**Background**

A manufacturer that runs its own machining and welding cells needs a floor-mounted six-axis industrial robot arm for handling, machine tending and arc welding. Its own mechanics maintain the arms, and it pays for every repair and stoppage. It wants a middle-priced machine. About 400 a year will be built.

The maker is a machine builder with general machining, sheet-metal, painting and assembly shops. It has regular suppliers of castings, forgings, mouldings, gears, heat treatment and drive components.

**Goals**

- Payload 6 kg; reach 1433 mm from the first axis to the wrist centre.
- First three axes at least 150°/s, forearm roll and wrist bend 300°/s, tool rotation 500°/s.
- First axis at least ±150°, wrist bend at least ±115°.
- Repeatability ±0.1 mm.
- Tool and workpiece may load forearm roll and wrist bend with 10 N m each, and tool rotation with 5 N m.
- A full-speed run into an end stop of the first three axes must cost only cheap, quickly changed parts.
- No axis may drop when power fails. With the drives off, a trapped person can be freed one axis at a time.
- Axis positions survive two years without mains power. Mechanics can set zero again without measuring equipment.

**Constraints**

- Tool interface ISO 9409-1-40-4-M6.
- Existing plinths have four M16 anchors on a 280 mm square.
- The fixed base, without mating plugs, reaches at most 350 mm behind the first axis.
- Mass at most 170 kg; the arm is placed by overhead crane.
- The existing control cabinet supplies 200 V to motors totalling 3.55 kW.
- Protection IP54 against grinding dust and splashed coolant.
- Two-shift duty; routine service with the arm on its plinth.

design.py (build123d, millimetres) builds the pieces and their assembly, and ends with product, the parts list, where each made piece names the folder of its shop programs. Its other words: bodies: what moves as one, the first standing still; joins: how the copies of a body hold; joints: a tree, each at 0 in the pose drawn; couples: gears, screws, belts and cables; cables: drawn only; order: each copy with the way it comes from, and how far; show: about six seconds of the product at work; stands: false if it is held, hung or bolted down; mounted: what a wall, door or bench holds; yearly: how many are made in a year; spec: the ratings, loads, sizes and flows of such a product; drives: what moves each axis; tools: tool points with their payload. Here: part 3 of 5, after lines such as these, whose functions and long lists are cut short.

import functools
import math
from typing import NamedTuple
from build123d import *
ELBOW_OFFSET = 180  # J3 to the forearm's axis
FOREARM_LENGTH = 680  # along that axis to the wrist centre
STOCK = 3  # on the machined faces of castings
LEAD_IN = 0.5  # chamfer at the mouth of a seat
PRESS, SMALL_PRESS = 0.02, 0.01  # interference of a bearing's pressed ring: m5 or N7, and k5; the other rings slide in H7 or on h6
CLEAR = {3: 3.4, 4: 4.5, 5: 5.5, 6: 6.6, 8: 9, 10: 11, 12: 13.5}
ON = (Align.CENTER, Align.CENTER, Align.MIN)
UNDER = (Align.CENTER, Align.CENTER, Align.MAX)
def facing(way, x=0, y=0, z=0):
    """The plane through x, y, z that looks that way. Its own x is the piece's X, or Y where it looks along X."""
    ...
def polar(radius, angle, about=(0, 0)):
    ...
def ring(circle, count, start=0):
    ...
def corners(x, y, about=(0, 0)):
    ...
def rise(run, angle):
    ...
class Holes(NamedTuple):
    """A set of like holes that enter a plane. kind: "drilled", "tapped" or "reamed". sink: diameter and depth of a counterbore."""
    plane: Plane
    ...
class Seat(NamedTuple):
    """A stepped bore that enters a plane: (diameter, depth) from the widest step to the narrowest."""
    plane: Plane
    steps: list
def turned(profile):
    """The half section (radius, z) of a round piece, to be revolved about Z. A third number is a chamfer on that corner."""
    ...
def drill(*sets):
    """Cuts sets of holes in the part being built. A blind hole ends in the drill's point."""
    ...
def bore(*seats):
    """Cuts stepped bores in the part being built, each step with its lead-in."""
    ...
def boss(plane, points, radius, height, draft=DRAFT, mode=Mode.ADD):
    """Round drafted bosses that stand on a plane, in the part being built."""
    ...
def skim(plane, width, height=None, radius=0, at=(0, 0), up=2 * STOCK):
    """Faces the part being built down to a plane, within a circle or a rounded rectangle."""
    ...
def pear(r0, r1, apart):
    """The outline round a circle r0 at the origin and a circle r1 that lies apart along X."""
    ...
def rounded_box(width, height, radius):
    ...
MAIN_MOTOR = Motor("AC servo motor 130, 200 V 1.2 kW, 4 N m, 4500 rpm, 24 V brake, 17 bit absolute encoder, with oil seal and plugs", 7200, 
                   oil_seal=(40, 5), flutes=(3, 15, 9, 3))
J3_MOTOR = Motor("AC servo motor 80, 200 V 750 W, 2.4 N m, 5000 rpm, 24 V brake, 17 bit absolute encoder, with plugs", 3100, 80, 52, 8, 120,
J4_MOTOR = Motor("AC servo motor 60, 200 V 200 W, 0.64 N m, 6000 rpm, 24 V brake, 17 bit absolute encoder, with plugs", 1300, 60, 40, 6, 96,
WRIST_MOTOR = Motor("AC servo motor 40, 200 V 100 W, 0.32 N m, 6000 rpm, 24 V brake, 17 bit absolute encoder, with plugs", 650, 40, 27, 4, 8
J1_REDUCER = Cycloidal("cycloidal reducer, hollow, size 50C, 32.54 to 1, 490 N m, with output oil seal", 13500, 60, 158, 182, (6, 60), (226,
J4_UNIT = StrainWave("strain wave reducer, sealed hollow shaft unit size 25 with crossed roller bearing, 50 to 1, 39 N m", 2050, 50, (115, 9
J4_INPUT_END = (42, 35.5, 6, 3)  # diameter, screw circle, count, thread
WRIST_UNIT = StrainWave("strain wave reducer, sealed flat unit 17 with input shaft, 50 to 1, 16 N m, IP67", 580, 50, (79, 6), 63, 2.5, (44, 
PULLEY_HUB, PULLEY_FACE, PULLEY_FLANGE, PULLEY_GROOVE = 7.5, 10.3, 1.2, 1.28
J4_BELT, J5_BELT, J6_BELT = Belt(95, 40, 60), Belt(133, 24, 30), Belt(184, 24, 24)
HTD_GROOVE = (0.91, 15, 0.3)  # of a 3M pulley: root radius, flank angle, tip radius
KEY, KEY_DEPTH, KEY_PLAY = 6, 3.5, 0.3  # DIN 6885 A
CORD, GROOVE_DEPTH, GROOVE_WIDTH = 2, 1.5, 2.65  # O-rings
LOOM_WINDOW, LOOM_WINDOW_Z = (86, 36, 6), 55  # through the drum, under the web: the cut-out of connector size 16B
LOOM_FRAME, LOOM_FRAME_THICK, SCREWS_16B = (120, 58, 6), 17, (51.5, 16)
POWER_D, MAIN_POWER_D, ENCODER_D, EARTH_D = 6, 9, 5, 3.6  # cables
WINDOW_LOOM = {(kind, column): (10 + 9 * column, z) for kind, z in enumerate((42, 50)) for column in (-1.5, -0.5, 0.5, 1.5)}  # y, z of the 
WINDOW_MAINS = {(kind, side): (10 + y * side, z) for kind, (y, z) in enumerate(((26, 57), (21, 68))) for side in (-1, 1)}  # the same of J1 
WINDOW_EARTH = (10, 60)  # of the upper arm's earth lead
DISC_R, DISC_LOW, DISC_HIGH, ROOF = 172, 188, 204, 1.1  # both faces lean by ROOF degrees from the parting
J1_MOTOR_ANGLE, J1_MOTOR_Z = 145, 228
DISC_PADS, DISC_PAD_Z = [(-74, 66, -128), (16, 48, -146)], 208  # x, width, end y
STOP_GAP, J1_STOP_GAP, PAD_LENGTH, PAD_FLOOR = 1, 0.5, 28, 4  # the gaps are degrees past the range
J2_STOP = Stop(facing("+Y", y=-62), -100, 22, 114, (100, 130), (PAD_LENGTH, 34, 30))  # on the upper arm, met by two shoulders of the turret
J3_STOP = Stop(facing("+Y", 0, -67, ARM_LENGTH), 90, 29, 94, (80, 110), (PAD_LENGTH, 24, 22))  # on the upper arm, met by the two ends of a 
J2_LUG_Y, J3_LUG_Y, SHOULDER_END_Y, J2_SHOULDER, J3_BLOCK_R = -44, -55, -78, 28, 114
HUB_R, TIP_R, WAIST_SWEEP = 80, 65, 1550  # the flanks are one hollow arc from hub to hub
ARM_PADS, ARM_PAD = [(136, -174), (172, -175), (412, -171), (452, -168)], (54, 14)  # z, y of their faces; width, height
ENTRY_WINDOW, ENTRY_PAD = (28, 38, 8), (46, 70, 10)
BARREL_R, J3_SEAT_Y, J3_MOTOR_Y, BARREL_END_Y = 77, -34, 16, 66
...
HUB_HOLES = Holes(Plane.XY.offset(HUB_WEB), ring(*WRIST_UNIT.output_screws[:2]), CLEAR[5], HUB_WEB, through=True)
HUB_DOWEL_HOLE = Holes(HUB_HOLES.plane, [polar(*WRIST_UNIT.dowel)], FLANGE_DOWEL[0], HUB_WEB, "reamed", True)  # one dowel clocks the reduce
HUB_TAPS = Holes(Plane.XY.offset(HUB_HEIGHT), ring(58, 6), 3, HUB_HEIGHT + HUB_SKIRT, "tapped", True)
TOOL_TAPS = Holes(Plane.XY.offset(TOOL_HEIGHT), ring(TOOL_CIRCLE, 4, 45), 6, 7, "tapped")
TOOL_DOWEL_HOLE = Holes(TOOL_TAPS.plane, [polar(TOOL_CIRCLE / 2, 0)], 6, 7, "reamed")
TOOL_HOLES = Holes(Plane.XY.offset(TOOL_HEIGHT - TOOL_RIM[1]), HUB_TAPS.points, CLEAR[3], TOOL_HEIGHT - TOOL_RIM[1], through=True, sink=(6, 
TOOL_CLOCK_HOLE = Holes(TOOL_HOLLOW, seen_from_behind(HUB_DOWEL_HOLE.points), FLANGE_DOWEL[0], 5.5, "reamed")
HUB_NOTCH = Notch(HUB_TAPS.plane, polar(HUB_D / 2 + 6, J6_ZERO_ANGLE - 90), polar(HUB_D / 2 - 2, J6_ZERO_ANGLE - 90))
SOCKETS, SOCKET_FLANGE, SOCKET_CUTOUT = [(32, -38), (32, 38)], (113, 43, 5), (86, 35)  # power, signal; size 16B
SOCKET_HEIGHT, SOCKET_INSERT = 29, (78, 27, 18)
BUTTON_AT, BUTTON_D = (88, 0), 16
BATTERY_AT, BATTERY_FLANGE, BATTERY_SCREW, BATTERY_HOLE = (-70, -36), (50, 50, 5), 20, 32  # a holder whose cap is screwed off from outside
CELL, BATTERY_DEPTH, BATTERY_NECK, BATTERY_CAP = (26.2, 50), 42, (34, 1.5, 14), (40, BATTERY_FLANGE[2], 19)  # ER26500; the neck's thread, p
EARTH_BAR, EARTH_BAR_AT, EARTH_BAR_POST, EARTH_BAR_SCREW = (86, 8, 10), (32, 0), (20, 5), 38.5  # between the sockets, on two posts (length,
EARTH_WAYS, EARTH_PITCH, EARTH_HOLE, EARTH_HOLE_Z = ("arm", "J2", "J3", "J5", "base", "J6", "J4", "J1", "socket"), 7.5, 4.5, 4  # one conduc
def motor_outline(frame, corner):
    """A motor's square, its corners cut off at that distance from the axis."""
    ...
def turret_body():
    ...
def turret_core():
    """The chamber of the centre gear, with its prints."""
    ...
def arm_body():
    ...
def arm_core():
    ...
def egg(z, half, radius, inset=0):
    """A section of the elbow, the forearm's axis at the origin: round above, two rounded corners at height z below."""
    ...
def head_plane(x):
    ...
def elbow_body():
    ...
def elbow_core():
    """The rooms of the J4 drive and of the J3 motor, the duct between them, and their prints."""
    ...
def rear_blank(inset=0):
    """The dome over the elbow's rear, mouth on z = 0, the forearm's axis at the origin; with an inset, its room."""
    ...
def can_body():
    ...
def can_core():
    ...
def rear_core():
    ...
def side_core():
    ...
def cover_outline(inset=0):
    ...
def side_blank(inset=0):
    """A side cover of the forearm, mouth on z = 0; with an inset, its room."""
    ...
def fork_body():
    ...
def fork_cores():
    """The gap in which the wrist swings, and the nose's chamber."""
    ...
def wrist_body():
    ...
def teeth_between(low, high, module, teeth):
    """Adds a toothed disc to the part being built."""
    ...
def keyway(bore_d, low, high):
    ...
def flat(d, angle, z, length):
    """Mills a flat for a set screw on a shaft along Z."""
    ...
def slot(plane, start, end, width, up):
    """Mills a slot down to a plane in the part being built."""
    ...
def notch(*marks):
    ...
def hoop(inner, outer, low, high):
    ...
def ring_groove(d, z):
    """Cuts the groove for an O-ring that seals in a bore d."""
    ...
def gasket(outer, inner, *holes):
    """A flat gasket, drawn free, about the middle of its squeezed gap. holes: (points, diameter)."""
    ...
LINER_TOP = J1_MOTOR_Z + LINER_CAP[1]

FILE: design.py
LINER_HOLES = Holes(Plane.XY.offset(LINER_TOP), LINER_SCREWS, CLEAR[3], LINER_CAP[1], through=True)
LINER_PROFILE = [(LINER[1] / 2, LINER_LOW, 1.5), (LINER[0] / 2, LINER_LOW, LEAD_IN), (LINER[0] / 2, J1_MOTOR_Z - LINER_SPIGOT), ((TURRET_HOLE + LINER_PRESS) / 2, J1_MOTOR_Z - LINER_SPIGOT, LEAD_IN),
                 ((TURRET_HOLE + LINER_PRESS) / 2, J1_MOTOR_Z), (LINER_CAP[0] / 2, J1_MOTOR_Z), (LINER_CAP[0] / 2, LINER_TOP, 1), (LINER[1] / 2, LINER_TOP, 3)]


def make_j1_liner():
    with BuildPart() as liner:
        revolve(turned(LINER_PROFILE), Axis.Z)
        drill(LINER_HOLES)
    return liner.part


CENTRE_JOURNAL, WHEEL_SEAT, WHEEL_WIDTH = J1_BEARING[0] + PRESS, CENTRE_SHOULDER + WHEEL_PRESS, CENTRE_WHEEL_Z[1] - CENTRE_WHEEL_Z[0]


def centre_gear_profile(sun_r):
    """The centre gear's half section, with its rim at this radius."""
    journal, shoulder, bottom, top = CENTRE_JOURNAL / 2, CENTRE_SHOULDER / 2, J1_LOW_BEARING_Z, J1_HIGH_BEARING_Z + J1_BEARING[2]
    return [(CENTRE_BORE / 2, bottom, 0.5), (journal, bottom, 0.8), (journal, bottom + J1_BEARING[2]), (shoulder, bottom + J1_BEARING[2]), (shoulder, CENTRE_SUN_Z[0]),
            (sun_r, CENTRE_SUN_Z[0]), (sun_r, CENTRE_SUN_Z[1]), (CENTRE_WAIST / 2, CENTRE_SUN_Z[1]), (CENTRE_WAIST / 2, CENTRE_WHEEL_Z[0]), (WHEEL_SEAT / 2, CENTRE_WHEEL_Z[0]),
            (WHEEL_SEAT / 2, J1_HIGH_BEARING_Z, LEAD_IN), (journal, J1_HIGH_BEARING_Z), (journal, top, 0.8), (CENTRE_BORE / 2, top, 0.5)]


def make_centre_gear():
    with BuildPart() as gear:
        teeth_between(*CENTRE_SUN_Z, J1_REDUCER.module, J1_REDUCER.sun)
        Cylinder(CENTRE_BORE / 2 + 1, J1_MOTOR_Z, align=ON, mode=Mode.SUBTRACT)
        revolve(turned(centre_gear_profile(CENTRE_WAIST / 2 + 0.5)), Axis.Z)
    return gear.part


def make_centre_wheel():
    with BuildPart() as wheel:
        teeth_between(0, WHEEL_WIDTH, J1_MODULE, J1_WHEEL_TEETH)
        bore(Seat(facing("-Z"), [(CENTRE_SHOULDER, WHEEL_WIDTH)]))
    return wheel.part

def make_j1_pinion():
    with BuildPart() as pinion:
        teeth_between(0, PINION_TOP - PINION_Z, J1_MODULE, J1_PINION_TEETH)
        Cylinder(PINION_HUB / 2, PINION_LENGTH, align=ON)
        chamfer(pinion.edges().group_by(Axis.Z)[-1], LEAD_IN)
        bore(Seat(Plane.XY.offset(PINION_LENGTH), [(MAIN_MOTOR.shaft[0], PINION_LENGTH)]))
        keyway(MAIN_MOTOR.shaft[0], 0, PINION_LENGTH)
    return pinion.part


def input_gear(spec):
    top, r, (relief, width) = spec.floor + spec.depth, spec.motor.shaft[0] / 2, spec.relief
    with BuildPart() as gear:
        teeth_between(0, spec.teeth_to, spec.reducer.module, spec.reducer.sun)
        revolve(turned([(0, 0), (spec.stem / 2, 0), (spec.stem / 2, spec.floor - SLEEVE_FLOOR, 1), (spec.sleeve / 2, spec.floor - SLEEVE_FLOOR, 1.5), (spec.sleeve / 2, top, LEAD_IN), (r, top, LEAD_IN),
                        (r, spec.floor + width), (relief / 2, spec.floor + width), (relief / 2, spec.floor), (0, spec.floor)]), Axis.Z)
        Cylinder(CLEAR[5] / 2, spec.floor, align=ON, mode=Mode.SUBTRACT)
        keyway(2 * r, spec.floor + width, top)
    return gear.part


def make_j2_input_gear():
    return input_gear(J2_INPUT)


def make_j3_input_gear():
    return input_gear(J3_INPUT)


def make_turret():
    with BuildPart() as turret:
        add(turret_body())
        add(turret_core(), mode=Mode.SUBTRACT)
        skim(TURRET_UNDER, 2 * DISC_R - 40)
        skim(J1_MOTOR_FACE, J1_MOTOR_PAD_D)
        skim(TURRET_TOP, LINER_SEAT_D)
        slot(MAINS_SEAT, (MAINS_SEAT_RUN[0], 0), (MAINS_SEAT_RUN[1], 0), MAINS_SEAT_WIDTH, 2 * STOCK)
        for patch in DISC_PAD_SKIMS:
            skim(DISC_PAD_FACE, *patch)
        skim(J2_SEAT_FACE, J2_FACE_D, up=STOCK + 1)
        skim(J2_MOTOR_FACE, J2_MOTOR_PAD_D, up=4 * STOCK)
        bore(TURRET_CASE_SEAT, TURRET_PINION_SEAT, TURRET_J2_SEAT, TURRET_MOTOR_SEAT)
        drill(TURRET_CASE_TAPS, TURRET_J1_MOTOR_TAPS, TURRET_J2_MOTOR_TAPS, TURRET_J2_TAPS, TURRET_PAD_TAPS, TURRET_LINER_TAPS, TURRET_CLAMP_TAPS, TURRET_PIN_HOLES, *TURRET_PORTS, *TURRET_ZERO_HOLES, *TURRET_LIFT_TAPS)
    return turret.part


def make_dress_bracket():
    """For the hose of a dress pack; until one is fitted, a blind grommet fills its eye. Its foot lies on z = 0, its wall's outer face on y = 0."""
    with BuildPart() as bracket:
        with BuildSketch(Plane.YZ.offset(-DRESS_WIDTH / 2)) as side:
            Polygon((0, 0), (DRESS_FOOT, 0), (DRESS_FOOT, BRACKET), (BRACKET, BRACKET), (BRACKET, DRESS_HEIGHT), (0, DRESS_HEIGHT), align=None)
            fillet(side.vertices().sort_by_distance((0, 0))[0], BEND_R + BRACKET)
            fillet(side.vertices().sort_by_distance((BRACKET, BRACKET))[0], BEND_R)
        extrude(amount=DRESS_WIDTH)
        fillet(bracket.edges().filter_by(Axis.Y).group_by(Axis.Z)[-1], DRESS_RADIUS)
        with Locations(facing("-Y", z=DRESS_EYE_Z)):
            Hole(DRESS_GROMMET[0] / 2, BRACKET)
        with Locations([(way * FOOT_SCREW, DRESS_AT[1] - DRESS_WALL_Y, BRACKET) for way in (1, -1)]):
            Hole(CLEAR[6] / 2, BRACKET)
    return bracket.part


POST_SHELF = LOOM_Y + ENTRY_PLATE[1] / 2 + 2 - POST_WALL_Y
POST_HEIGHT = POST_Z - DISC_PAD_Z


def make_loom_post():
    """Carries the first conduit fitting over the guard tube. Its foot lies on z = 0, its wall's outer face on y = 0."""
    with BuildPart() as post:
        with BuildSketch(Plane.YZ.offset(-POST_WIDTH / 2)) as side:
            Polygon((-POST_FOOT, 0), (BRACKET, 0), (BRACKET, POST_HEIGHT - BRACKET), (POST_SHELF, POST_HEIGHT - BRACKET), (POST_SHELF, POST_HEIGHT), (0, POST_HEIGHT), (0, BRACKET), (-POST_FOOT, BRACKET), align=None)
            for outer, inner in (((BRACKET, 0), (0, BRACKET)), ((0, POST_HEIGHT), (BRACKET, POST_HEIGHT - BRACKET))):
                fillet(side.vertices().sort_by_distance(outer)[0], BEND_R + BRACKET)
                fillet(side.vertices().sort_by_distance(inner)[0], BEND_R)
        extrude(amount=POST_WIDTH)
        with Locations([(way * FOOT_SCREW, POST_AT[1] - POST_WALL_Y, BRACKET) for way in (1, -1)]):
            Hole(CLEAR[6] / 2, BRACKET)
        shelf = facing("+Z", 0, LOOM_Y - POST_WALL_Y, POST_HEIGHT)
        skim(shelf.offset(-BRACKET), *ENTRY_WINDOW)
        drill(POST_TAPS._replace(plane=shelf))
    return post.part


def make_upper_arm():
    with BuildPart() as arm:
        add(arm_body())
        add(arm_core(), mode=Mode.SUBTRACT)
        skim(HUB_FACE, 2 * HUB_R)
        skim(TIP_FACE, 2 * TIP_R)
        skim(HUB_FLOOR, 2 * HUB_CAP_R + 2)
        skim(TIP_FLOOR, 2 * TIP_CAP_R + 2)
        for taps in ARM_PAD_TAPS:
            skim(taps.plane, ARM_PAD[0] + 10, ARM_PAD[1] + 8)
        for taps in ARM_ENTRY_TAPS:
            skim(taps.plane, *ENTRY_PAD[:2])
        bore(*ARM_SEATS)
        drill(ARM_HUB_HOLES, ARM_TIP_HOLES, ARM_EARTH_TAP, *J2_STOP.taps, *J3_STOP.taps, *ARM_ZERO_HOLES, *ARM_DOWEL_HOLES, *ARM_PORTS, *ARM_CAP_TAPS, *ARM_PAD_TAPS, *ARM_ENTRY_TAPS)
    return arm.part


def disc_cap(radius, taps):
    with BuildPart() as cap:
        Cylinder(radius, SHEET, align=ON)
        with Locations(taps.points):
            Hole(CLEAR[4] / 2)
    return cap.part


def make_shoulder_cap():
    return disc_cap(HUB_CAP_R, ARM_CAP_TAPS[0])


def make_elbow_cap():
    return disc_cap(TIP_CAP_R, ARM_CAP_TAPS[1])


REAR_FACE_LOW = 80  # the rear face is cut down to here


def make_elbow_housing():
    with BuildPart() as housing:
        add(elbow_body())
        add(elbow_core(), mode=Mode.SUBTRACT)
        skim(J3_SEAT_FACE, J3_FACE_D, up=J3_SEAT_Y - SHOULDER_END_Y)
        skim(J3_MOTOR_FACE, 2 * J3_MOTOR.corner + 12, up=STOCK + 1)
        skim(CAN_FACE, J3_FACE_D)
        skim(LID_FACE, LID_SIZE[0] + 4, LID_SIZE[1] + 4)
        skim(HATCH_FACE, HATCH_SIZE[0] + 4, HATCH_SIZE[1] + 4)
        skim(ELBOW_J4_SEAT.plane, 2 * HEAD_R + 4)
        skim(head_plane(J4_BACK_X).reverse(), J4_BACK_D, up=J4_BACK_LENGTH)
        skim(REAR_FACE, 4 * HEAD_R, 200, at=(0, REAR_FACE_LOW - ELBOW_OFFSET + 100))
        skim(ELBOW_ENTRY, 2 * ENTRY_PAD[0], 2 * ENTRY_PAD[1])
        skim(ELBOW_ENTRY.offset(-18), *ENTRY_WINDOW, up=18)
        bore(ELBOW_J3_SEAT, ELBOW_MOTOR_SEAT, ELBOW_J4_SEAT)
        drill(ELBOW_J3_TAPS, ELBOW_MOTOR_TAPS, ELBOW_CAN_TAPS, ELBOW_PORT, ELBOW_ENTRY_TAPS, ELBOW_REAR_TAPS, ELBOW_LID_TAPS, ELBOW_PAD_TAPS, ELBOW_J4_TAPS, ELBOW_STANDOFF_TAPS)
        drill(ELBOW_HATCH_TAPS, ELBOW_CLAMP_TAPS, ELBOW_ZERO_HOLE)
        notch(ELBOW_NOTCH)
    return housing.part


def faced_cover(body, core, holes):
    with BuildPart() as cover:
        add(body)
        add(core, mode=Mode.SUBTRACT)
        skim(facing("-Z"), 4 * FOREARM_LENGTH)
        drill(holes)
    return cover.part


def make_j3_motor_cover():
    return faced_cover(can_body(), can_core(), CAN_HOLES)


def make_elbow_rear_cover():
    return faced_cover(rear_blank(), rear_core(), REAR_HOLES)


def make_side_cover():
    return faced_cover(side_blank(), side_core(), SIDE_HOLES)


def make_motor_cover_gasket():
    return gasket(Circle(BARREL_R - 0.5, mode=Mode.PRIVATE), Circle(BARREL_R - ELBOW_WALL, mode=Mode.PRIVATE), (CAN_HOLES.points, CLEAR[4]))


def make_rear_cover_gasket():
    return gasket(egg(*ELBOW_ROWS[0][1:], 0.3), egg(*ELBOW_ROWS[0][1:], ELBOW_WALL), (REAR_SCREWS, CLEAR[4]))


def make_side_gasket():
    return gasket(cover_outline(0.2), cover_outline(COVER_R - FORK_ROOM_R - 1), (COVER_SCREWS, CLEAR[4]))


def make_lid_gasket():
    return gasket(rounded_box(*LID_SIZE), rounded_box(*LID_WINDOW), (LID_SCREWS, CLEAR[4]))


def make_hatch_gasket():
    return gasket(rounded_box(*HATCH_SIZE), rounded_box(*HATCH_WINDOW), (HATCH_SCREWS, CLEAR[4]))


def flat_lid(size, screws, outlet=0):
    with BuildPart() as lid:
        with BuildSketch():
            RectangleRounded(*size)
            with Locations(screws):
                Circle(CLEAR[4] / 2, mode=Mode.SUBTRACT)
            if outlet:
                Circle(outlet / 2, mode=Mode.SUBTRACT)
        extrude(amount=SHEET)
    return lid.part


def make_elbow_lid():
    return flat_lid(LID_SIZE, LID_SCREWS, LID_PLUG[0] + 0.4)


def make_belt_hatch():
    return flat_lid(HATCH_SIZE, HATCH_SCREWS)


def make_j4_motor_plate():
    """The forearm's axis is its origin; the slots let the belt be slackened and tightened."""
    low, half = -J4_BELT.centres - J4_MOTOR.frame / 2, J4_MOTOR.frame / 2
    side = [(half - 4, low), (half, low + 4), (half, -58), (42, -45), (43, -38), (53.5, -21), (55, -8), (17, -8), (12, -18)]
    with BuildPart() as plate:
        with BuildSketch() as blank:
            Polygon(*side, *[(-x, y) for x, y in side[::-1]], align=None)
            fillet(blank.vertices(), 2)
            with Locations((0, -J4_BELT.centres)):
                Circle(J4_MOTOR.pilot[0] / 2 + 0.1, mode=Mode.SUBTRACT)
            for x, y in J4_STANDOFFS:  # the upper two are open
                SlotCenterPoint((x, y - SLOT_MIDDLE + 4 * (abs(x) > 45)), (x, y - SLACKEN), CLEAR[4], mode=Mode.SUBTRACT)
        extrude(amount=MOTOR_PLATE)
        drill(J4_PLATE_TAPS)
    return plate.part


def pulley_groove():
    """One groove of the J4 pulley, on +X, as its corners from the tip of one tooth to the next: (point, centre of the arc that ends there)."""
    root, flank, tip = HTD_GROOVE
    centre, along, across = Vector(J4_PULLEY_R - PULLEY_GROOVE + root, 0), Vector(polar(1, flank)), Vector(polar(1, flank + 90))
    foot = centre + across * (root + tip)
    run = math.sqrt(foot.dot(along) ** 2 - foot.length ** 2 + (J4_PULLEY_R - tip) ** 2) - foot.dot(along)
    corner = foot + along * run
    low, high, rim = centre + across * root, corner - across * tip, corner.normalized() * J4_PULLEY_R
    other = lambda p: Vector(p.X, -p.Y)
    return [(other(rim), None), (other(high), other(corner)), (other(low), None), (low, centre), (high, None), (rim, corner)]


def make_j4_pulley():
    (start, _), (a, _), (b, _), (c, _), (d, _), (end, _) = pulley_groove()
    with BuildPart() as pulley:
        with BuildSketch():
            with BuildLine(mode=Mode.PRIVATE) as tooth:
                RadiusArc(start, a, -HTD_GROOVE[2])
                Line(a, b)
                RadiusArc(b, c, HTD_GROOVE[0])
                Line(c, d)
                RadiusArc(d, end, -HTD_GROOVE[2])
                RadiusArc(end, start.rotate(Axis.Z, 360 / J4_BELT.driven), -J4_PULLEY_R)
            make_face([edge.rotate(Axis.Z, k * 360 / J4_BELT.driven) for k in range(J4_BELT.driven) for edge in tooth.edges()])
        extrude(amount=J4_PULLEY_WIDTH, dir=(0, 0, 1))
        Cylinder(J4_PULLEY_RIM[0] / 2, J4_PULLEY_WIDTH + J4_PULLEY_RIM[1], align=ON)
        bore(Seat(Plane.XY.offset(J4_PULLEY_WIDTH + J4_PULLEY_RIM[1]), [(J4_INPUT_END[0], J4_PULLEY_RIM[1]), (J4_PULLEY_BORE, J4_PULLEY_WIDTH + J4_PULLEY_RIM[1])]))
        drill(J4_PULLEY_HOLES)
    return pulley.part


J4_TUBE_PROFILE = [(J4_TUBE[1] / 2, J4_TUBE_END, 0.8), (J4_TUBE[0] / 2, J4_TUBE_END, 0.5), (J4_TUBE[0] / 2, NECK_WEB_X - J4_TUBE_SPIGOT[1]), (J4_TUBE_SPIGOT[0] / 2 - 0.04, NECK_WEB_X - J4_TUBE_SPIGOT[1], 0.5),
                   (J4_TUBE_SPIGOT[0] / 2 - 0.04, NECK_WEB_X), (J4_TUBE_FLANGE[0] / 2, NECK_WEB_X), (J4_TUBE_FLANGE[0] / 2, NECK_WEB_X + J4_TUBE_FLANGE[1]), (J4_TUBE[1] / 2, NECK_WEB_X + J4_TUBE_FLANGE[1], 1.5)]


def make_j4_guard_tube():
    with BuildPart() as tube:
        revolve(turned(J4_TUBE_PROFILE), Axis.Z)
        drill(J4_TUBE_HOLES)
    return tube.part


NECK_PROFILE = [(NECK_SKIRT / 2, NECK_X, 0.5), (COLLAR_R, NECK_X, 1), (COLLAR_R, COLLAR_X, 3), (NECK_R, COLLAR_X, NECK_BLEND - 2), (NECK_R, FORK_X, 0.5), (NECK_BORE / 2, FORK_X, LEAD_IN), (NECK_BORE / 2, NECK_WEB_X),
                (J4_TUBE_SPIGOT[0] / 2, NECK_WEB_X, LEAD_IN), (J4_TUBE_SPIGOT[0] / 2, J4_OUTPUT_X), (J4_UNIT.output[0] / 2, J4_OUTPUT_X), (J4_UNIT.output[0] / 2, J4_OUTPUT_X - 2, LEAD_IN), (NECK_SKIRT / 2, J4_OUTPUT_X - 2)]


def make_forearm_neck():
    with BuildPart() as neck:
        revolve(turned(NECK_PROFILE), Axis.Z)
        drill(NECK_OUTPUT_HOLES, NECK_TUBE_TAPS, NECK_FORK_TAPS, NECK_DOWEL_HOLE, NECK_OUTPUT_DOWEL_HOLE)
        notch(NECK_NOTCH)
    return neck.part


def make_forearm_fork():
    with BuildPart() as fork:
        add(fork_body())
        add(fork_cores(), mode=Mode.SUBTRACT)
        for side, taps in zip(FORK_SIDES, FORK_PLATE_TAPS):
            skim(side, 4 * FOREARM_LENGTH)
            skim(taps.plane, *WRIST_PLATE_POCKET, at=(SLOT_MIDDLE, 0))
        skim(FORK_FACE, 4 * NECK_R, up=4 * STOCK)
        revolve(FORK_FACE * turned([(0, 0), ((NECK_BORE - FORK_PLAY) / 2, 0), ((NECK_BORE - FORK_PLAY) / 2, FORK_SPIGOT, LEAD_IN), (0, FORK_SPIGOT)]), Axis.X)
        skim(facing("+X", FORK_WALL_X), FORK_BACK_D, up=STOCK + 1)
        bore(FORK_NOSE_SEAT, *FORK_SEATS)
        drill(FORK_NECK_HOLES, FORK_DOWEL_HOLE, FORK_CLAMP_TAPS, FORK_ACCESS_TAPS, *FORK_COVER_TAPS, *FORK_PLATE_TAPS, *FORK_CHEEK_TAPS)
        notch(FORK_NOTCH)
    return fork.part


def make_wrist_motor_plate():
    with BuildPart() as plate:
        with BuildSketch():
            RectangleRounded(*WRIST_PLATE)
            Circle(WRIST_MOTOR.pilot[0] / 2 + 0.1, mode=Mode.SUBTRACT)
            with Locations(corners(*WRIST_PLATE_SCREW, (-SLOT_MIDDLE, 0))):
                SlotCenterToCenter(SLACKEN + TIGHTEN, CLEAR[4], mode=Mode.SUBTRACT)
            with Locations(HOOK_HOLE[:2]):
                Circle(HOOK_HOLE[2] / 2, mode=Mode.SUBTRACT)
        extrude(amount=MOTOR_PLATE)
        drill(WRIST_PLATE_TAPS)
    return plate.part

def make_wrist_housing():
    with BuildPart() as housing:
        add(wrist_body())
        for seat in (WRIST_DRIVE_SEAT, WRIST_SUPPORT_SEAT, WRIST_NOSE_SEAT):
            skim(seat.plane, 4 * NOSE_X)
            bore(seat)
        skim(facing("+X", CIRCLIP_X + CIRCLIP[0]).reverse(), CIRCLIP_GROOVE[0], up=CIRCLIP_GROOVE[1])
        drill(WRIST_OUTPUT_HOLES, WRIST_NOSE_TAPS, WRIST_DOWEL_HOLE, *WRIST_PORTS)
        notch(*WRIST_NOTCHES)
    return housing.part


SLEEVE_SEAT_R = CROSS_BEARING[1] / 2
SLEEVE_PROFILE = [(SLEEVE_SEAT_R, 0, 0.3), (SLEEVE_FLANGE / 2, 0, 0.5), (SLEEVE_FLANGE / 2, CHEEK_POCKET, 0.5), (SLEEVE_PILOT / 2 - 0.02, CHEEK_POCKET), (SLEEVE_PILOT / 2 - 0.02, FORK_Y - CHEEK_Y, LEAD_IN),
                  (SUPPORT_BEARING[0] / 2, FORK_Y - CHEEK_Y), (SUPPORT_BEARING[0] / 2, SLEEVE_LENGTH, LEAD_IN), (SLEEVE_SEAT_R, SLEEVE_LENGTH, 0.3), (SLEEVE_SEAT_R, SLEEVE_LENGTH - CROSS_BEARING[2]),
                  (SLEEVE_BORE / 2, SLEEVE_LENGTH - CROSS_BEARING[2]), (SLEEVE_BORE / 2, CROSS_BEARING[2]), (SLEEVE_SEAT_R, CROSS_BEARING[2])]


def make_bearing_sleeve():
    with BuildPart() as sleeve:
        revolve(turned(SLEEVE_PROFILE), Axis.Z)
        drill(SLEEVE_HOLES)
    return sleeve.part


SHAFT_D, FLAT_LENGTH, PINION_JOURNAL = CROSS_BEARING[0], 6, PINION_BEARING[0] + SMALL_PRESS
CROSS_PROFILE = [(0, MITRE_FRONT), (SHAFT_D / 2, MITRE_FRONT, 0.5), (SHAFT_D / 2, CROSS_SHAFT_END, 0.5), (0, CROSS_SHAFT_END)]
CROSS_FLATS = [(0, MITRE_SCREW_Z), (0, FORK_Y + SHIM[2] + PULLEY_HUB / 2), (90, FORK_Y + SHIM[2] + PULLEY_HUB / 2)]
PINION_PROFILE = [(0, MITRE_FRONT), (SHAFT_D / 2, MITRE_FRONT, 0.5), (SHAFT_D / 2, MITRE_BACK + SHIM[2]), (PINION_COLLAR / 2, MITRE_BACK + SHIM[2], 0.3), (PINION_COLLAR / 2, PINION_BEARING_X),
                  (PINION_JOURNAL / 2, PINION_BEARING_X), (PINION_JOURNAL / 2, CIRCLIP_X), (PINION_SLEEVE / 2, CIRCLIP_X + 1), (PINION_SLEEVE / 2, PINION_END_X, 0.5), (0, PINION_END_X)]
PINION_SOCKET = Holes(Plane.XY.offset(PINION_END_X), [(0, 0)], WRIST_UNIT.shaft[0], 19, "reamed")


def make_cross_shaft():
    """The wrist centre is its origin."""
    with BuildPart() as shaft:
        revolve(turned(CROSS_PROFILE), Axis.Z)
        for angle, z in CROSS_FLATS:
            flat(SHAFT_D, angle, z, FLAT_LENGTH)
    return shaft.part


def make_pinion_shaft():
    """The wrist centre is its origin; its socket takes the J6 reducer's input shaft."""
    with BuildPart() as shaft:
        revolve(turned(PINION_PROFILE), Axis.Z)
        flat(SHAFT_D, 0, MITRE_SCREW_Z, FLAT_LENGTH)
        drill(PINION_SOCKET, PINION_TAP)
    return shaft.part


HUB_PROFILE = [(0, 0), (WRIST_UNIT.output[0] / 2, 0), (WRIST_UNIT.output[0] / 2, -HUB_SKIRT, 0.3), (HUB_D / 2, -HUB_SKIRT, 0.5), (HUB_D / 2, HUB_HEIGHT, 0.3), (HUB_RECESS / 2, HUB_HEIGHT, 0.3), (HUB_RECESS / 2, HUB_WEB), (0, HUB_WEB)]
TOOL_PROFILE = [(0, -TOOL_SPIGOT), (TOOL_SPIGOT_D / 2, -TOOL_SPIGOT, 0.3), (TOOL_SPIGOT_D / 2, 0), (HUB_D / 2, 0, 0.3), (HUB_D / 2, TOOL_HEIGHT - TOOL_RIM[1], 0.5), (TOOL_RIM[0] / 2, TOOL_HEIGHT - TOOL_RIM[1]),
                (TOOL_RIM[0] / 2, TOOL_HEIGHT, LEAD_IN), (TOOL_RECESS[0] / 2, TOOL_HEIGHT, LEAD_IN), (TOOL_RECESS[0] / 2, TOOL_HEIGHT - TOOL_RECESS[1]), (0, TOOL_HEIGHT - TOOL_RECESS[1])]


def make_flange_hub():
    with BuildPart() as hub:
        revolve(turned(HUB_PROFILE), Axis.Z)
        drill(HUB_HOLES, HUB_DOWEL_HOLE, HUB_TAPS)
        notch(HUB_NOTCH)
    return hub.part


def make_tool_flange():
    with BuildPart() as flange:
        revolve(turned(TOOL_PROFILE), Axis.Z)
        skim(TOOL_HOLLOW, TOOL_HOLLOW_D)
        drill(TOOL_TAPS, TOOL_DOWEL_HOLE, TOOL_HOLES, TOOL_CLOCK_HOLE)
    return flange.part


# ================================================================ bought parts
HEAD = {3: 5.5, 4: 7, 5: 8.5, 6: 10, 8: 13, 10: 16, 12: 18}
HEX_KEY = {3: 2.5, 4: 3, 5: 4, 6: 5, 8: 6, 10: 8, 12: 10}
WASHER, EARTH_WASHER = (9, 0.8), (6.4, 12, 1.6)  # captive on an M4; ISO 7089 M6
BONDED_SEAL = (5.7, 9, 1)  # keeps the grease out of an input gear's screw hole
END_THREAD = (5, 19)  # in the keyed motor shafts
BUTTON_BEZEL, BUTTON_NUT, TERMINAL = 20, (18, 3), (9.5, 0.8, 12)


def hex_socket(z, across, depth):
    with BuildSketch(Plane.XY.offset(z)) as key:
        RegularPolygon(across / 2, 6, major_radius=False)
    extrude(key.sketch, amount=-depth, mode=Mode.SUBTRACT)


@functools.cache
def screw(standard, d, length):
    """ISO 4762 cap screws, the same with a captive washer (ISO 10644), ISO 7380 button heads and ISO 4026 set screws."""
    tip = WASHER[1] * (standard == "ISO10644") - length
    shank = [(0, tip), (d / 2, tip, 0.12 * d), (d / 2, 0)]
    head, top, key = {"ISO4762": ([(HEAD[d] / 2, 0), (HEAD[d] / 2, d, 0.1 * d)], d, HEX_KEY[d]),
                      "ISO10644": ([(WASHER[0] / 2, 0), (WASHER[0] / 2, WASHER[1]), (HEAD[d] / 2, WASHER[1]), (HEAD[d] / 2, WASHER[1] + d, 0.1 * d)], WASHER[1] + d, HEX_KEY[d]),
                      "ISO7380": ([(0.95 * d, 0), (0.95 * d, 0.1 * d), (0.76 * d, 0.38 * d), (0.42 * d, 0.55 * d)], 0.55 * d, HEX_KEY[d - 1] if d in (4, 5) else 2),
                      "ISO4026": ([], 0, d / 2)}[standard]
    with BuildPart() as part:
        revolve(turned([*shank, *head, (0, top)]), Axis.Z)
        hex_socket(top, key, 0.45 * d)
    return part.part


@functools.cache
def plain_ring(inner, outer, width):
    """Washers, shims and bonded seals."""
    with BuildPart() as part:
        revolve(hoop(inner / 2, outer / 2, 0, width), Axis.Z)
    return part.part


@functools.cache
def dowel(d, length):
    with BuildPart() as pin:
        revolve(turned([(0, 0), (d / 2, 0, 0.1 * d), (d / 2, length, 0.1 * d), (0, length)]), Axis.Z)
    return pin.part


@functools.cache
def diamond_pin(d, height, land, shank, length):
    """Its shoulder lies on z = 0, and the two lands of its head look along Y."""
    r, press = (d - DOWEL_PLAY) / 2, (shank + DOWEL_PRESS) / 2
    with BuildPart() as pin:
        revolve(turned([(0, -length), (press, -length, 0.1 * shank), (press, 0), (r, 0), (r, height, 0.1 * d), (0, height)]), Axis.Z)
        with BuildSketch():
            Circle(d)
            waist = land / 2 + rise(d / 2, DOWEL_RELIEF)
            Polygon((waist, 0), (land / 2, d / 2), (-land / 2, d / 2), (-waist, 0), (-land / 2, -d / 2), (land / 2, -d / 2), align=None, mode=Mode.SUBTRACT)
        extrude(amount=height, mode=Mode.SUBTRACT)
    return pin.part


@functools.cache
def parallel_key(length):
    with BuildPart() as key:
        with BuildSketch():
            SlotOverall(length, KEY)
        extrude(amount=KEY)
    return key.part


def ball_row(d, outside, width, play=0):
    """A bearing's balls, as one band on its inner ring"""
    return hoop(d / 2 + 0.1 * (outside - d), d / 2 + 0.34 * (outside - d) + play, 0.3 * width - play, 0.7 * width + play)


@functools.cache
def inner_ring(d, outside, width, balls=False):
    with BuildPart() as part:
        revolve(hoop(d / 2, d / 2 + 0.16 * (outside - d), 0, width), Axis.Z)
        if balls:
            revolve(ball_row(d, outside, width), Axis.Z)
    return part.part


@functools.cache
def outer_ring(d, outside, width, balls=False):
    with BuildPart() as part:
        race = d / 2 + 0.16 * (outside - d) + 0.03
        revolve(turned([(race, 0), (outside / 2, 0, 0.3), (outside / 2, width, 0.3), (race, width)]), Axis.Z)
        if balls:
            revolve(ball_row(d, outside, width, 0.03), Axis.Z, mode=Mode.SUBTRACT)
    return part.part


def lip_seal(d, outside, width):
    """Its air side lies on z = 0."""
    r, h = d / 2, (outside - d) / 2
    case = [(0.93, 0), (1, 0.1), (1, 0.9), (0.93, 1), (0.76, 1), (0.72, 0.95), (0.72, 0.28)]
    lip = [(0.3, 0.28), (0.25, 0.42), (0.4, 0.62), (0.36, 0.88), (0.23, 0.95), (0, 0.72), (0.205, 0.28), (0.22, 0)]
    with BuildPart() as seal:
        revolve(turned([(r + a * h, b * width) for a, b in case] + [(r + a * width, b * width) for a, b in lip]), Axis.Z)
    return seal.part


@functools.cache
def o_ring(bore_d):
    with BuildPart() as part:
        Torus(bore_d / 2 - GROOVE_DEPTH + CORD / 2, CORD / 2)
    return part.part


@functools.cache
def grease_plug():
    with BuildPart() as plug:
        revolve(turned([(0, -8), (PLUG[0] / 2, -8, 0.7), (PLUG[0] / 2, 0), (PLUG[2] / 2, 0), (PLUG[2] / 2, 3, 0.5), (0, 3)]), Axis.Z)
        hex_socket(3, 5, 5)
    return plug.part


@functools.cache
def stop_pad(length, width, thickness, stagger=0):
    with BuildPart() as pad:
        extrude(rounded_box(length, width, 2), amount=thickness)
        drill(Holes(Plane.XY.offset(thickness), [(0, stagger)], CLEAR[5], thickness, through=True, sink=(10, thickness - PAD_FLOOR)))
    return pad.part


def circlip():
    """DIN 472, as it sits in its groove, the gap on -Y."""
    (thickness, lug, width, gap), r = CIRCLIP, CIRCLIP_GROOVE[0] / 2
    with BuildPart() as clip:
        with BuildSketch():
            Circle(r)
            with Locations((0, -0.2 * width)):
                Circle(r - 0.8 * width, mode=Mode.SUBTRACT)
            eyes = [polar(r - lug / 2 - 0.05, way * 24 - 90) for way in (1, -1)]
            with Locations(eyes):
                Circle(lug / 2)
                Circle(1, mode=Mode.SUBTRACT)
            Rectangle(gap, 2 * r, align=(Align.CENTER, Align.MAX), mode=Mode.SUBTRACT)
        extrude(amount=thickness)
    return clip.part


@functools.cache
def standoff(d, length, stud):
    with BuildPart() as post:
        with BuildSketch():
            RegularPolygon(HEAD[d] / 2, 6, major_radius=False)
        extrude(amount=length)
        Cylinder(d / 2, stud, align=UNDER)
        with Locations((0, 0, length)):
            Cylinder(d / 2, 2 * d, align=UNDER, mode=Mode.SUBTRACT)
    return post.part


ENTRY_HOLES = Holes(Plane.XY.offset(ENTRY_PLATE[2]), ENTRY_POINTS, CLEAR[4], ENTRY_PLATE[2], through=True)


@functools.cache
def conduit_fitting():
    """The conduit locks into its mouth, and the rubber insert in its flange closes on the loom."""
    (d, height), grip = FITTING, LOOM_R + POWER_D / 2 + 0.3
    with BuildPart() as fitting:
        extrude(rounded_box(*ENTRY_PLATE[:2], 10), amount=ENTRY_PLATE[2])
        chamfer(fitting.edges().group_by(Axis.Z)[-1], 1)
        Cylinder(d / 2, height, align=ON)
        chamfer(fitting.edges().sort_by(Axis.Z)[-1], 1)
        bore(Seat(Plane.XY.offset(height), [(CONDUIT_D + 0.4, height - 10), (2 * grip, height)]))
        drill(ENTRY_HOLES)
    return fitting.part


MAINS_CLAMP_HOLES = Holes(Plane.XY.offset(MAINS_CLAMP[2]), TURRET_CLAMP_TAPS.points, CLEAR[5], MAINS_CLAMP[2], through=True)
WRIST_CLAMP_HOLES = Holes(Plane.XY.offset(WRIST_CLAMP[2]), WRIST_CLAMP_SCREWS, CLEAR[3], WRIST_CLAMP[2], through=True)
ELBOW_CLAMP_HOLES = Holes(Plane.XY.offset(ELBOW_CLAMP[2]), ELBOW_CLAMP_TAPS.points, CLEAR[4], ELBOW_CLAMP[2], through=True)
WRIST_CABLES = corners(WRIST_CABLE_PITCH / 2, WRIST_CABLE_PITCH / 2)


def mains_clamp():
    """A split block that its two screws draw shut on four cables."""
    with BuildPart() as clamp:
        with BuildSketch():
            SlotOverall(*MAINS_CLAMP[:2])
        extrude(amount=MAINS_CLAMP[2])
        drill(MAINS_CLAMP_HOLES)
        for aside, d in zip(MAINS_HOLES, (MAIN_POWER_D, ENCODER_D)):
            drill(Holes(facing("+Y", 0, MAINS_CLAMP[1] / 2, MAINS_Z), ring(2 * aside, 2), d, MAINS_CLAMP[1], through=True))
    return clamp.part


def elbow_clamp():
    """A split block that its two screws draw shut on a rubber insert for four cables."""
    width, height, thick = ELBOW_CLAMP
    with BuildPart() as clamp:
        with BuildSketch():
            SlotOverall(height, width, rotation=90)
        extrude(amount=thick)
        drill(ELBOW_CLAMP_HOLES, Holes(facing("+X", width / 2, 0, thick / 2), WRIST_CABLES, POWER_D, width, through=True))
    return clamp.part


def wrist_clamp():
    """A split plate whose rubber insert grips four cables round the origin."""
    with BuildPart() as clamp:
        with BuildSketch():
            with Locations((0, 10)):
                RectangleRounded(*WRIST_CLAMP[:2], 6)
            Circle(NECK_BORE / 2 - 0.5, mode=Mode.INTERSECT)
        extrude(amount=WRIST_CLAMP[2])
        drill(WRIST_CLAMP_HOLES, WRIST_CLAMP_HOLES._replace(points=WRIST_CABLES, d=POWER_D))
    return clamp.part


def inline_plug(axis, kind):
    """A power (0) or encoder (1) plug in its coupler, with the seam of its locking ring and the ridges of its keys."""
    r, length = INLINE_D[kind] / 2, INLINE_LENGTH
    with BuildPart() as plug:
        revolve(turned([(0, 0), (r, 0, 1.5), (r, length, 1.5), (0, length)]), Axis.Z)
        revolve(hoop(r - 0.5, r + 1, length / 2 - 0.5, length / 2 + 0.5), Axis.Z, mode=Mode.SUBTRACT)
        with Locations([Rot(0, 0, angle) * Pos(r - 0.3, 0, length / 2) for angle in INLINE_KEYS[axis][1]]):
            Box(2, 1.5, length / 2)
    return plug.part


LOOM_FRAME_HOLES = Holes(Plane.XY.offset(LOOM_FRAME_THICK), BASE_FRAME_TAPS.points, CLEAR[5], LOOM_FRAME_THICK, through=True)


def loom_frame():
    """A split entry frame of size 16B: it stands on its gasket on z = 0, and its rubber inserts grip and seal the twelve motor cables and an earth lead."""
    with BuildPart() as frame:
        extrude(rounded_box(*LOOM_FRAME), amount=LOOM_FRAME_THICK)
        chamfer(frame.edges().group_by(Axis.Z)[-1], 1)
        drill(LOOM_FRAME_HOLES)
        for cables, sizes in ((WINDOW_LOOM, (POWER_D, ENCODER_D)), (WINDOW_MAINS, (MAIN_POWER_D, ENCODER_D))):
            for kind, d in enumerate(sizes):
                drill(LOOM_FRAME_HOLES._replace(points=[(y, LOOM_WINDOW_Z - z) for (k, _), (y, z) in cables.items() if k == kind], d=d))
        drill(LOOM_FRAME_HOLES._replace(points=[(WINDOW_EARTH[0], LOOM_WINDOW_Z - WINDOW_EARTH[1])], d=EARTH_D))
    return frame.part


def blind_grommet():
    neck, rim, half = DRESS_GROMMET[0] / 2, DRESS_GROMMET[1] / 2, DRESS_GROMMET[2] / 2
    side = [(0, 1), (neck - 5, 1), (neck - 4, half), (rim, half, 1.5), (rim, BRACKET / 2), (neck, BRACKET / 2)]
    with BuildPart() as grommet:
        revolve(turned(side + [(r, -z, *more) for r, z, *more in side[::-1]]), Axis.Z)
    return grommet.part


SOCKET_HOLES = Holes(Plane.XY.offset(SOCKET_FLANGE[2]), corners(*SCREWS_16B), CLEAR[4], SOCKET_FLANGE[2], through=True)


def heavy_socket(columns, rows):
    """A bulkhead housing of size 16B with its pin insert, key and locking studs: it stands on z = 0."""
    with BuildPart() as socket:
        extrude(rounded_box(*SOCKET_FLANGE[:2], 4), amount=SOCKET_FLANGE[2])
        extrude(rounded_box(93, SOCKET_FLANGE[1] - 2, 5), amount=SOCKET_HEIGHT)
        extrude(rounded_box(*SOCKET_INSERT[:2], 2), amount=-SOCKET_INSERT[2])
        skim(Plane.XY.offset(12), *SOCKET_CUTOUT, 3, up=SOCKET_HEIGHT)
        with Locations((0, 0, 12)):
            with GridLocations(66 / (columns - 1), 18 / (rows - 1), columns, rows):
                Cylinder(1.2, 11, align=ON)
            with Locations((SOCKET_CUTOUT[0] / 2, 6)):
                Box(6, 4, 14, align=ON)
        for way in ("+Y", "-Y"):
            boss(facing(way, z=20).offset(SOCKET_FLANGE[1] / 2 - 2), ring(60, 2), 3, 5)
        drill(SOCKET_HOLES)
    return socket.part


def socket_seal():
    return gasket(rounded_box(*SOCKET_FLANGE[:2], 4), rounded_box(*SOCKET_CUTOUT, 2), (SOCKET_HOLES.points, CLEAR[4]))


def button_seal():
    return gasket(Circle(BUTTON_BEZEL / 2, mode=Mode.PRIVATE), Circle(BUTTON_D / 2, mode=Mode.PRIVATE))


def button_body():
    with BuildPart() as body:
        r = BUTTON_D / 2
        revolve(turned([(0, -26), (r - 1, -26), (r - 1, -15), (r, -15), (r, 0), (BUTTON_BEZEL / 2, 0), (BUTTON_BEZEL / 2, 2, 0.8), (r - 2, 2), (r - 2, 2.3), (0, 2.3)]), Axis.Z)
        with Locations([(x, 0, -26) for x in (-4, 0, 4)]):
            Box(0.5, 2.8, 7, align=UNDER)
    return body.part


def lock_nut(d, across, height):
    with BuildPart() as nut:
        with BuildSketch():
            RegularPolygon(across / 2, 6, major_radius=False)
            Circle(d / 2, mode=Mode.SUBTRACT)
        extrude(amount=-height)
    return nut.part


def lid_plug():
    """Its head, with a moulded sealing lip, bears on z = 0."""
    (d, _, length), (head, high), (across, tall) = LID_PLUG, LID_PLUG_HEAD, LID_PLUG_HEX
    with BuildPart() as plug:
        revolve(turned([(0, 0), (d / 2 - 3, 0), (d / 2 - 3, -length), (d / 2, -length, 1), (d / 2, 0), (head / 2, 0), (head / 2, high, 1.5), (0, high)]), Axis.Z)
        with BuildSketch(Plane.XY.offset(high)):
            RegularPolygon(across / 2, 6, major_radius=False)
        extrude(amount=tall)
        chamfer(plug.edges().group_by(Axis.Z)[-1], 1)
    return plug.part


BATTERY_HOLES = Holes(Plane.XY.offset(BATTERY_FLANGE[2]), corners(BATTERY_SCREW, BATTERY_SCREW), CLEAR[4], BATTERY_FLANGE[2], through=True)
CELL_Z = 4 - BATTERY_DEPTH


def battery_holder():
    """Its flange stands on z = 0; a strip in its wall leads the cap's contact to the second tag."""
    r, room, (neck, _, top) = BATTERY_HOLE / 2 - 0.3, CELL[0] / 2 + 0.3, BATTERY_NECK
    with BuildPart() as holder:
        extrude(rounded_box(*BATTERY_FLANGE[:2], 5), amount=BATTERY_FLANGE[2])
        revolve(turned([(0, -BATTERY_DEPTH), (r, -BATTERY_DEPTH, 1), (r, 0), (neck / 2, 0), (neck / 2, top, 0.8), (0, top)]), Axis.Z)
        bore(Seat(Plane.XY.offset(top), [(2 * room, top - CELL_Z)]))
        drill(BATTERY_HOLES)
    return holder.part


def battery_cap():
    (d, low, high), (neck, _, top) = BATTERY_CAP, BATTERY_NECK
    with BuildPart() as cap:
        revolve(turned([(neck / 2, low), (d / 2, low), (d / 2, high, 1.5), (0, high), (0, CELL_Z + CELL[1]), (4, CELL_Z + CELL[1]), (4, top + 1), (neck / 2, top + 1)]), Axis.Z)
        with PolarLocations(d / 2 + 1, 12):  # grip
            Cylinder(2, high, align=ON, mode=Mode.SUBTRACT)
    return cap.part


def battery_cell():
    with BuildPart() as cell:
        revolve(turned([(0, 0), (CELL[0] / 2, 0, 0.5), (CELL[0] / 2, CELL[1] - 1.5, 0.5), (3.5, CELL[1] - 1.5), (3.5, CELL[1]), (0, CELL[1])]), Axis.Z)
    return cell.part


def battery_seal():
    return gasket(rounded_box(*BATTERY_FLANGE[:2], 5), Circle(BATTERY_HOLE / 2, mode=Mode.PRIVATE), (BATTERY_HOLES.points, CLEAR[4]))


EARTH_BAR_HOLES = Holes(Plane.XY.offset(EARTH_BAR[2]), ring(2 * EARTH_BAR_SCREW, 2), CLEAR[4], EARTH_BAR[2], through=True)
EARTH_TERMINALS = {name: (k - (len(EARTH_WAYS) - 1) / 2) * EARTH_PITCH for k, name in enumerate(EARTH_WAYS)}


def earth_bar():
    """Each conductor enters a cross hole, and is pinched by the slotted screw above it."""
    width, height = EARTH_BAR[1:]
    with BuildPart() as bar:
        Box(*EARTH_BAR, align=ON)
        with Locations([(x, 0, height) for x in EARTH_TERMINALS.values()]):
            Cylinder(3, 3, align=ON)
        with Locations((0, 0, height + 2)):
            Box(EARTH_BAR[0], 1, 1, align=ON, mode=Mode.SUBTRACT)
        drill(EARTH_BAR_HOLES, Holes(facing("+Y", 0, width / 2, EARTH_HOLE_Z), [(x, 0) for x in EARTH_TERMINALS.values()], EARTH_HOLE, width - 1, point=180))
    return bar.part


@functools.cache
def ring_terminal(d):
    across, thick, length = TERMINAL
    with BuildPart() as lug:
        extrude(pear(across / 2, 1.7, length - 4), amount=thick, dir=(0, 0, 1))
        Cylinder(d / 2 + 0.15, 2 * thick, mode=Mode.SUBTRACT)
        with Locations(facing("+X", length - 5, 0, 2.2)):
            Cylinder(2, 5, align=ON)
    return lug.part


# ---------------------------------------------------------------- servo motors
def bearing_spans(m):
    return (0, 0.08 * m.length), (0.64 * m.length, 0.72 * m.length)


@functools.cache
def motor_housing(m):
    (_, front), (low, high), cap, end = *bearing_spans(m), m.cap[0] / 2, m.length + m.cap[1]
    joints = (0.14 * m.length, 0.7 * m.length)  # of the end shields
    with BuildPart() as housing:
        extrude(motor_outline(m.frame, m.corner), amount=m.flange)
        extrude(motor_outline(m.frame, m.waist), amount=m.length)
        for z in joints:
            extrude(Pos(0, 0, z) * (motor_outline(m.frame + 2, m.waist + 1) - motor_outline(m.frame - 0.8, m.waist - 0.4)), amount=0.6, mode=Mode.SUBTRACT)
        revolve(turned([(0, -m.pilot[1]), (m.pilot[0] / 2, -m.pilot[1], LEAD_IN), (m.pilot[0] / 2, 0), (0, 0)]), Axis.Z)
        revolve(turned([(0, m.length), (cap, m.length), (cap, end, 1.5), (0, end)]), Axis.Z)
        revolve(turned([(0, -m.pilot[1]), (m.journal / 2 + 0.3, -m.pilot[1]), (m.journal / 2 + 0.3, 0), (m.journal, 0), (m.journal, front), (m.room, front), (m.room, low), (m.journal, low),
                        (m.journal, high), (m.room, high), (m.room, m.length - 2), (cap - 2, m.length - 2), (cap - 2, end - 2), (0, end - 2)]), Axis.Z, mode=Mode.SUBTRACT)
        if m.key:
            ring_groove(m.pilot[0], m.seal_z)
        if m.oil_seal:
            skim(facing("-Z", z=m.oil_seal[1] - m.pilot[1]), m.oil_seal[0])
        if m.flutes:
            count, pitch, width, depth = m.flutes
            with BuildSketch(Plane.XY.offset(joints[0])):
                with PolarLocations(m.frame / 2, 8), GridLocations(0, pitch, 1, count):
                    RectangleRounded(2 * depth, width, depth / 2)
            extrude(amount=joints[1] - joints[0], mode=Mode.SUBTRACT)
        drill(motor_holes(m))
    return housing.part


@functools.cache
def motor_seal(m):
    """As moulded: its lip grips the shaft's journal, and faces the gears."""
    return lip_seal(m.journal - LIP_GRIP, m.oil_seal[0] + JACKET_GRIP, m.oil_seal[1])


def motor_holes(m):
    return Holes(Plane.XY.offset(m.flange), m.holes, CLEAR[m.screw], m.flange, through=True)


@functools.cache
def motor_stator(m):
    """Laminations with their end windings."""
    gap = 0.27 * m.frame
    with BuildPart() as stator:
        revolve(hoop(gap, m.room, 0.2 * m.length, 0.52 * m.length), Axis.Z)
        revolve(hoop(gap + 1, m.room - 1.5, 0.11 * m.length, 0.61 * m.length), Axis.Z)
    return stator.part


@functools.cache
def motor_rotor(m):
    """Shaft, magnets and the brake's friction disc."""
    (d, length), r, shoulder, (_, front), (low, _) = m.shaft, m.journal / 2, -m.pilot[1] - 1, *bearing_spans(m)
    with BuildPart() as rotor:
        revolve(turned([(0, -length), (d / 2, -length, LEAD_IN), (d / 2, shoulder), (r, shoulder), (r, front + 0.03), (r + 1, front + 0.03), (r + 1, low - 0.03), (r, low - 0.03),
                        (r, 0.95 * m.length), (3, 0.95 * m.length), (3, m.length + m.cap[1] / 2), (0, m.length + m.cap[1] / 2)]), Axis.Z)
        revolve(hoop(r, 0.27 * m.frame - 0.5, 0.2 * m.length, 0.52 * m.length), Axis.Z)
        revolve(hoop(r - 1, 0.33 * m.frame, 0.79 * m.length, 0.81 * m.length), Axis.Z)
        if m.key:
            add(key_place(m) * parallel_key(m.key), mode=Mode.SUBTRACT)
            drill(Holes(facing("-Z", z=-length), [(0, 0)], *END_THREAD))
        else:
            for angle in (0, -90):
                flat(d, angle, (shoulder - length) / 2 - 1, length + shoulder + 1)
    return rotor.part


def key_place(m):
    return Plane(origin=(m.shaft[0] / 2 - KEY_DEPTH, 0, m.key_z), x_dir=(0, 0, 1), z_dir=(1, 0, 0)).location


@functools.cache
def motor_bearings(m):
    with BuildPart() as pair:
        for span in bearing_spans(m):
            revolve(hoop(m.journal / 2 + 0.03, m.journal, *span), Axis.Z)
    return pair.part


@functools.cache
def motor_brake(m):
    """Plate, armature and coil body round the friction disc."""
    with BuildPart() as brake:
        revolve(hoop(m.journal / 2 + 1, m.room, 0.76 * m.length, 0.95 * m.length), Axis.Z)
        revolve(hoop(1, 0.33 * m.frame + 1, 0.79 * m.length - 0.15, 0.81 * m.length + 0.15), Axis.Z, mode=Mode.SUBTRACT)
    return brake.part


@functools.cache
def motor_encoder(m):
    with BuildPart() as encoder:
        revolve(hoop(3.1, 0.3 * m.cap[0], m.length, m.length + m.cap[1] / 2), Axis.Z)
        revolve(hoop(3.1, m.cap[0] / 2 - 2, m.length + m.cap[1] / 2, m.length + m.cap[1] / 2 + 1.6), Axis.Z)
    return encoder.part


@functools.cache
def motor_plugs(m):
    """Keyed angle plugs for power with brake, and for the encoder."""
    with BuildPart() as plugs:
        with Locations(m.sockets):
            Box(m.plug, m.plug, m.plug)
        fillet(plugs.edges().filter_by(Axis((0, 0, 0), m.outlet)).group_by(Axis.X)[-1], 0.35 * m.plug)
    return plugs.part


# ---------------------------------------------------------------- cycloidal reducers
RACE, RACE_WIDTH, PIN_R, ECCENTRIC = 5, 9, 2.5, 1


def main_bearing_spans(u):
    return (u.case[0] + u.oil_seal[1] + 0.5, u.discs[0] - 1), (u.discs[1] + 1, u.discs[1] + 1 + RACE_WIDTH)


def disc_spans(u):
    middle = sum(u.discs) / 2
    return (u.discs[0] + 0.5, middle - 0.25), (middle + 0.25, u.discs[1] - 0.5)


def case_holes(u):
    return Holes(facing("-Z", z=u.flange[1]), seen_from_behind(u.case_points), CLEAR[u.case_screws[2]], u.flange[2] - u.flange[1], through=True)


def carrier_taps(u):
    return Holes(facing("-Z"), seen_from_behind(u.output_points), u.output_screws[1], 1.85 * u.output_screws[1])


def reducer_case(u):
    r, (d, low, high) = u.carrier / 2, u.flange
    with BuildPart() as case:
        revolve(turned([(r + 0.3, u.case[0]), (u.pilot / 2, u.case[0], 1), (u.pilot / 2, low), (d / 2, low, 1), (d / 2, high, 0.5), (u.pilot / 2, high), (u.pilot / 2, u.case[1], 1), (r + 0.3, u.case[1])]), Axis.Z)
        for span in main_bearing_spans(u):
            revolve(hoop(r, r + RACE, *span), Axis.Z, mode=Mode.SUBTRACT)
        revolve(hoop(r, r + 3, *u.discs), Axis.Z, mode=Mode.SUBTRACT)
        skim(facing("-Z", z=u.case[0] + u.oil_seal[1]), u.oil_seal[0])
        with Locations([(x, y, u.discs[0]) for x, y in ring(u.carrier + 6, u.pins)]):
            Cylinder(PIN_R, u.discs[1] - u.discs[0], align=ON)
        ring_groove(*u.seals[1])
        drill(case_holes(u))
    return case.part


def reducer_bearings(u):
    """The angular contact pair that carries the joint."""
    with BuildPart() as pair:
        for span in main_bearing_spans(u):
            revolve(hoop(u.carrier / 2 - RACE + 0.03, u.carrier / 2 + RACE, *span), Axis.Z)
    return pair.part


def reducer_seal(u):
    """As moulded: its jacket grips the case, and its lip the carrier, facing the grease."""
    return lip_seal(u.carrier - LIP_GRIP, u.oil_seal[0] + JACKET_GRIP, u.oil_seal[1])


def reducer_carrier(u):
    r, (through, recess, deep), cranks = u.carrier / 2, u.bore, [polar(u.crank_r, a) for a in u.crank_angles]
    with BuildPart() as carrier:
        revolve(turned([(through / 2, 0), (r, 0, 0.4), (r, u.discs[0]), (through / 2, u.discs[0])]), Axis.Z)
        revolve(turned([(through / 2, u.discs[1]), (r, u.discs[1]), (r, u.length, 0.5), (recess / 2, u.length, 0.5), (recess / 2, u.length - deep),
                        (recess / 2 - 3, u.length - deep), (recess / 2 - 3, u.length - deep - 0.8), (through / 2, u.length - deep - 0.8)]), Axis.Z)
        with Locations([(x, y, u.discs[0]) for x, y in u.pillars]):
            Cylinder(0.65 * u.crank_d, u.discs[1] - u.discs[0], align=ON)
        for low, high in main_bearing_spans(u):
            revolve(hoop(r - RACE, r + 1, low - 0.03, high + 0.03), Axis.Z, mode=Mode.SUBTRACT)
        ring_groove(*u.seals[0])
        with Locations(cranks):  # the grease passes through their open bearings
            Cylinder(u.crank_d / 2 + 0.03, u.length, align=ON, mode=Mode.SUBTRACT)
        if u.planet_z[0] < u.length:  # the gears lie in the output face
            with Locations(cranks):
                Cylinder(u.module * (u.planet / 2 + 1) + 0.8, u.planet_z[1] + 1.5, align=ON, mode=Mode.SUBTRACT)
        drill(carrier_taps(u), Holes(facing("-Z"), seen_from_behind([polar(*u.dowel)]), DOWEL.d + 0.02, 9))
    return carrier.part


def reducer_discs(u):
    with BuildPart() as discs:
        for low, high in disc_spans(u):
            with BuildSketch(Plane.XY.offset(low)):
                Circle(u.carrier / 2 + 0.2)
                Circle(u.bore[0] / 2 + ECCENTRIC, mode=Mode.SUBTRACT)
                with Locations(u.pillars):
                    Circle(0.65 * u.crank_d + 1.5 * ECCENTRIC, mode=Mode.SUBTRACT)
                with PolarLocations(u.crank_r, u.cranks):
                    Circle(u.crank_d / 2 + 2.5 * ECCENTRIC + 0.1, mode=Mode.SUBTRACT)
            extrude(amount=high - low)
    return discs.part


@functools.cache
def reducer_crank(u):
    """A crank shaft with its gear and two eccentrics."""
    with BuildPart() as crank:
        teeth_between(*u.planet_z, u.module, u.planet)
        revolve(hoop(0, u.crank_d / 2, 4, max(u.planet_z[0], u.length - 2)), Axis.Z)
        for way, (low, high) in zip((1, -1), disc_spans(u)):
            with Locations((way * ECCENTRIC, 0, low - 0.45 * (way > 0))):
                Cylinder(u.crank_d / 2 + 1.5 * ECCENTRIC, high - low + 0.45, align=ON)
    return crank.part

# ---------------------------------------------------------------- strain wave reducers
def wave_holes(u):
    return Holes(Plane.XY.offset(u.flange[1]), ring(*u.case_screws[:2]), CLEAR[u.case_screws[2]], u.flange[1], through=True)


def wave_taps(u):
    return Holes(Plane.XY.offset(u.output[1]), ring(*u.output_screws[:2]), u.output_screws[2], 8)


J4_INPUT_TAPS = Holes(facing("-Z", z=J4_UNIT.shaft[1]), ring(*J4_INPUT_END[1:3]), J4_INPUT_END[3], 5.8, through=True)
CUP_WALL = 0.8  # of the flexspline
LIP_GRIP, JACKET_GRIP = 1.3, 0.3  # interference of a unit's seal, on the diameter


def wave_housing(u, back, top, rear, across):
    """Circular spline and the outer ring of the crossed roller bearing. rear: its half section behind the flange; across: the flange's width."""
    with BuildPart() as housing:
        r = u.output[0] / 2 + 0.05
        revolve(turned([*rear, (u.flange[0] / 2, 0, 0.3), (u.flange[0] / 2, u.flange[1], 0.3), (u.body / 2, u.flange[1]), (u.body / 2, top, 0.8), (r, top), (r, back), (u.shaft[0] / 2 + 0.05, back)]), Axis.Z)
        revolve(hoop(r - 1, r + 3, top - 10, top - 5), Axis.Z, mode=Mode.SUBTRACT)
        revolve(hoop(r - 1, u.seal[0] / 2, top - u.seal[1], top), Axis.Z, mode=Mode.SUBTRACT)
        with Locations((0, across / 2 + 5), (0, -across / 2 - 5)):
            Box(u.flange[0], 10, u.flange[1], align=ON, mode=Mode.SUBTRACT)
        drill(wave_holes(u))
    return housing.part


def wave_output(u, back, top):
    """The inner ring of the crossed roller bearing, with the flexspline's cup."""
    r, face, hole = u.output[0] / 2, u.output[1], u.shaft[0] / 2 + 0.45 if u.shaft[2] else 0
    with BuildPart() as output:
        revolve(turned([(hole, face), (hole, face - 10), (r - 0.2 - CUP_WALL, face - 10), (r - 0.2 - CUP_WALL, back + 1), (r - 0.2, back + 1), (r - 0.2, face - 10), (r, face - 10), (r, face, 0.5)]), Axis.Z)
        revolve(hoop(r - 1, r + 3, top - 9.97, top - 5.03), Axis.Z)
        drill(wave_taps(u), Holes(wave_taps(u).plane, [polar(*u.dowel)], NECK_DOWEL.d + 0.02, DOWEL_DEPTH))
    return output.part


@functools.cache
def wave_seal(u):
    """As moulded: its lip grips the output, and its jacket the housing."""
    return lip_seal(u.output[0] - LIP_GRIP, u.seal[0] + JACKET_GRIP, u.seal[1])


def wave_generator(u, back):
    """Adds the wave generator, with its ball bearing, to the shaft being built."""
    revolve(hoop(u.shaft[0] / 2 - 1, u.output[0] / 2 - 0.3 - CUP_WALL, back + 0.05, back + 9), Axis.Z)


J4_INSIDE, WRIST_INSIDE = (4 - J4_UNIT.depth, J4_UNIT.output[1] - 3), (3, WRIST_UNIT.output[1] - 2)  # back wall, top of the housing
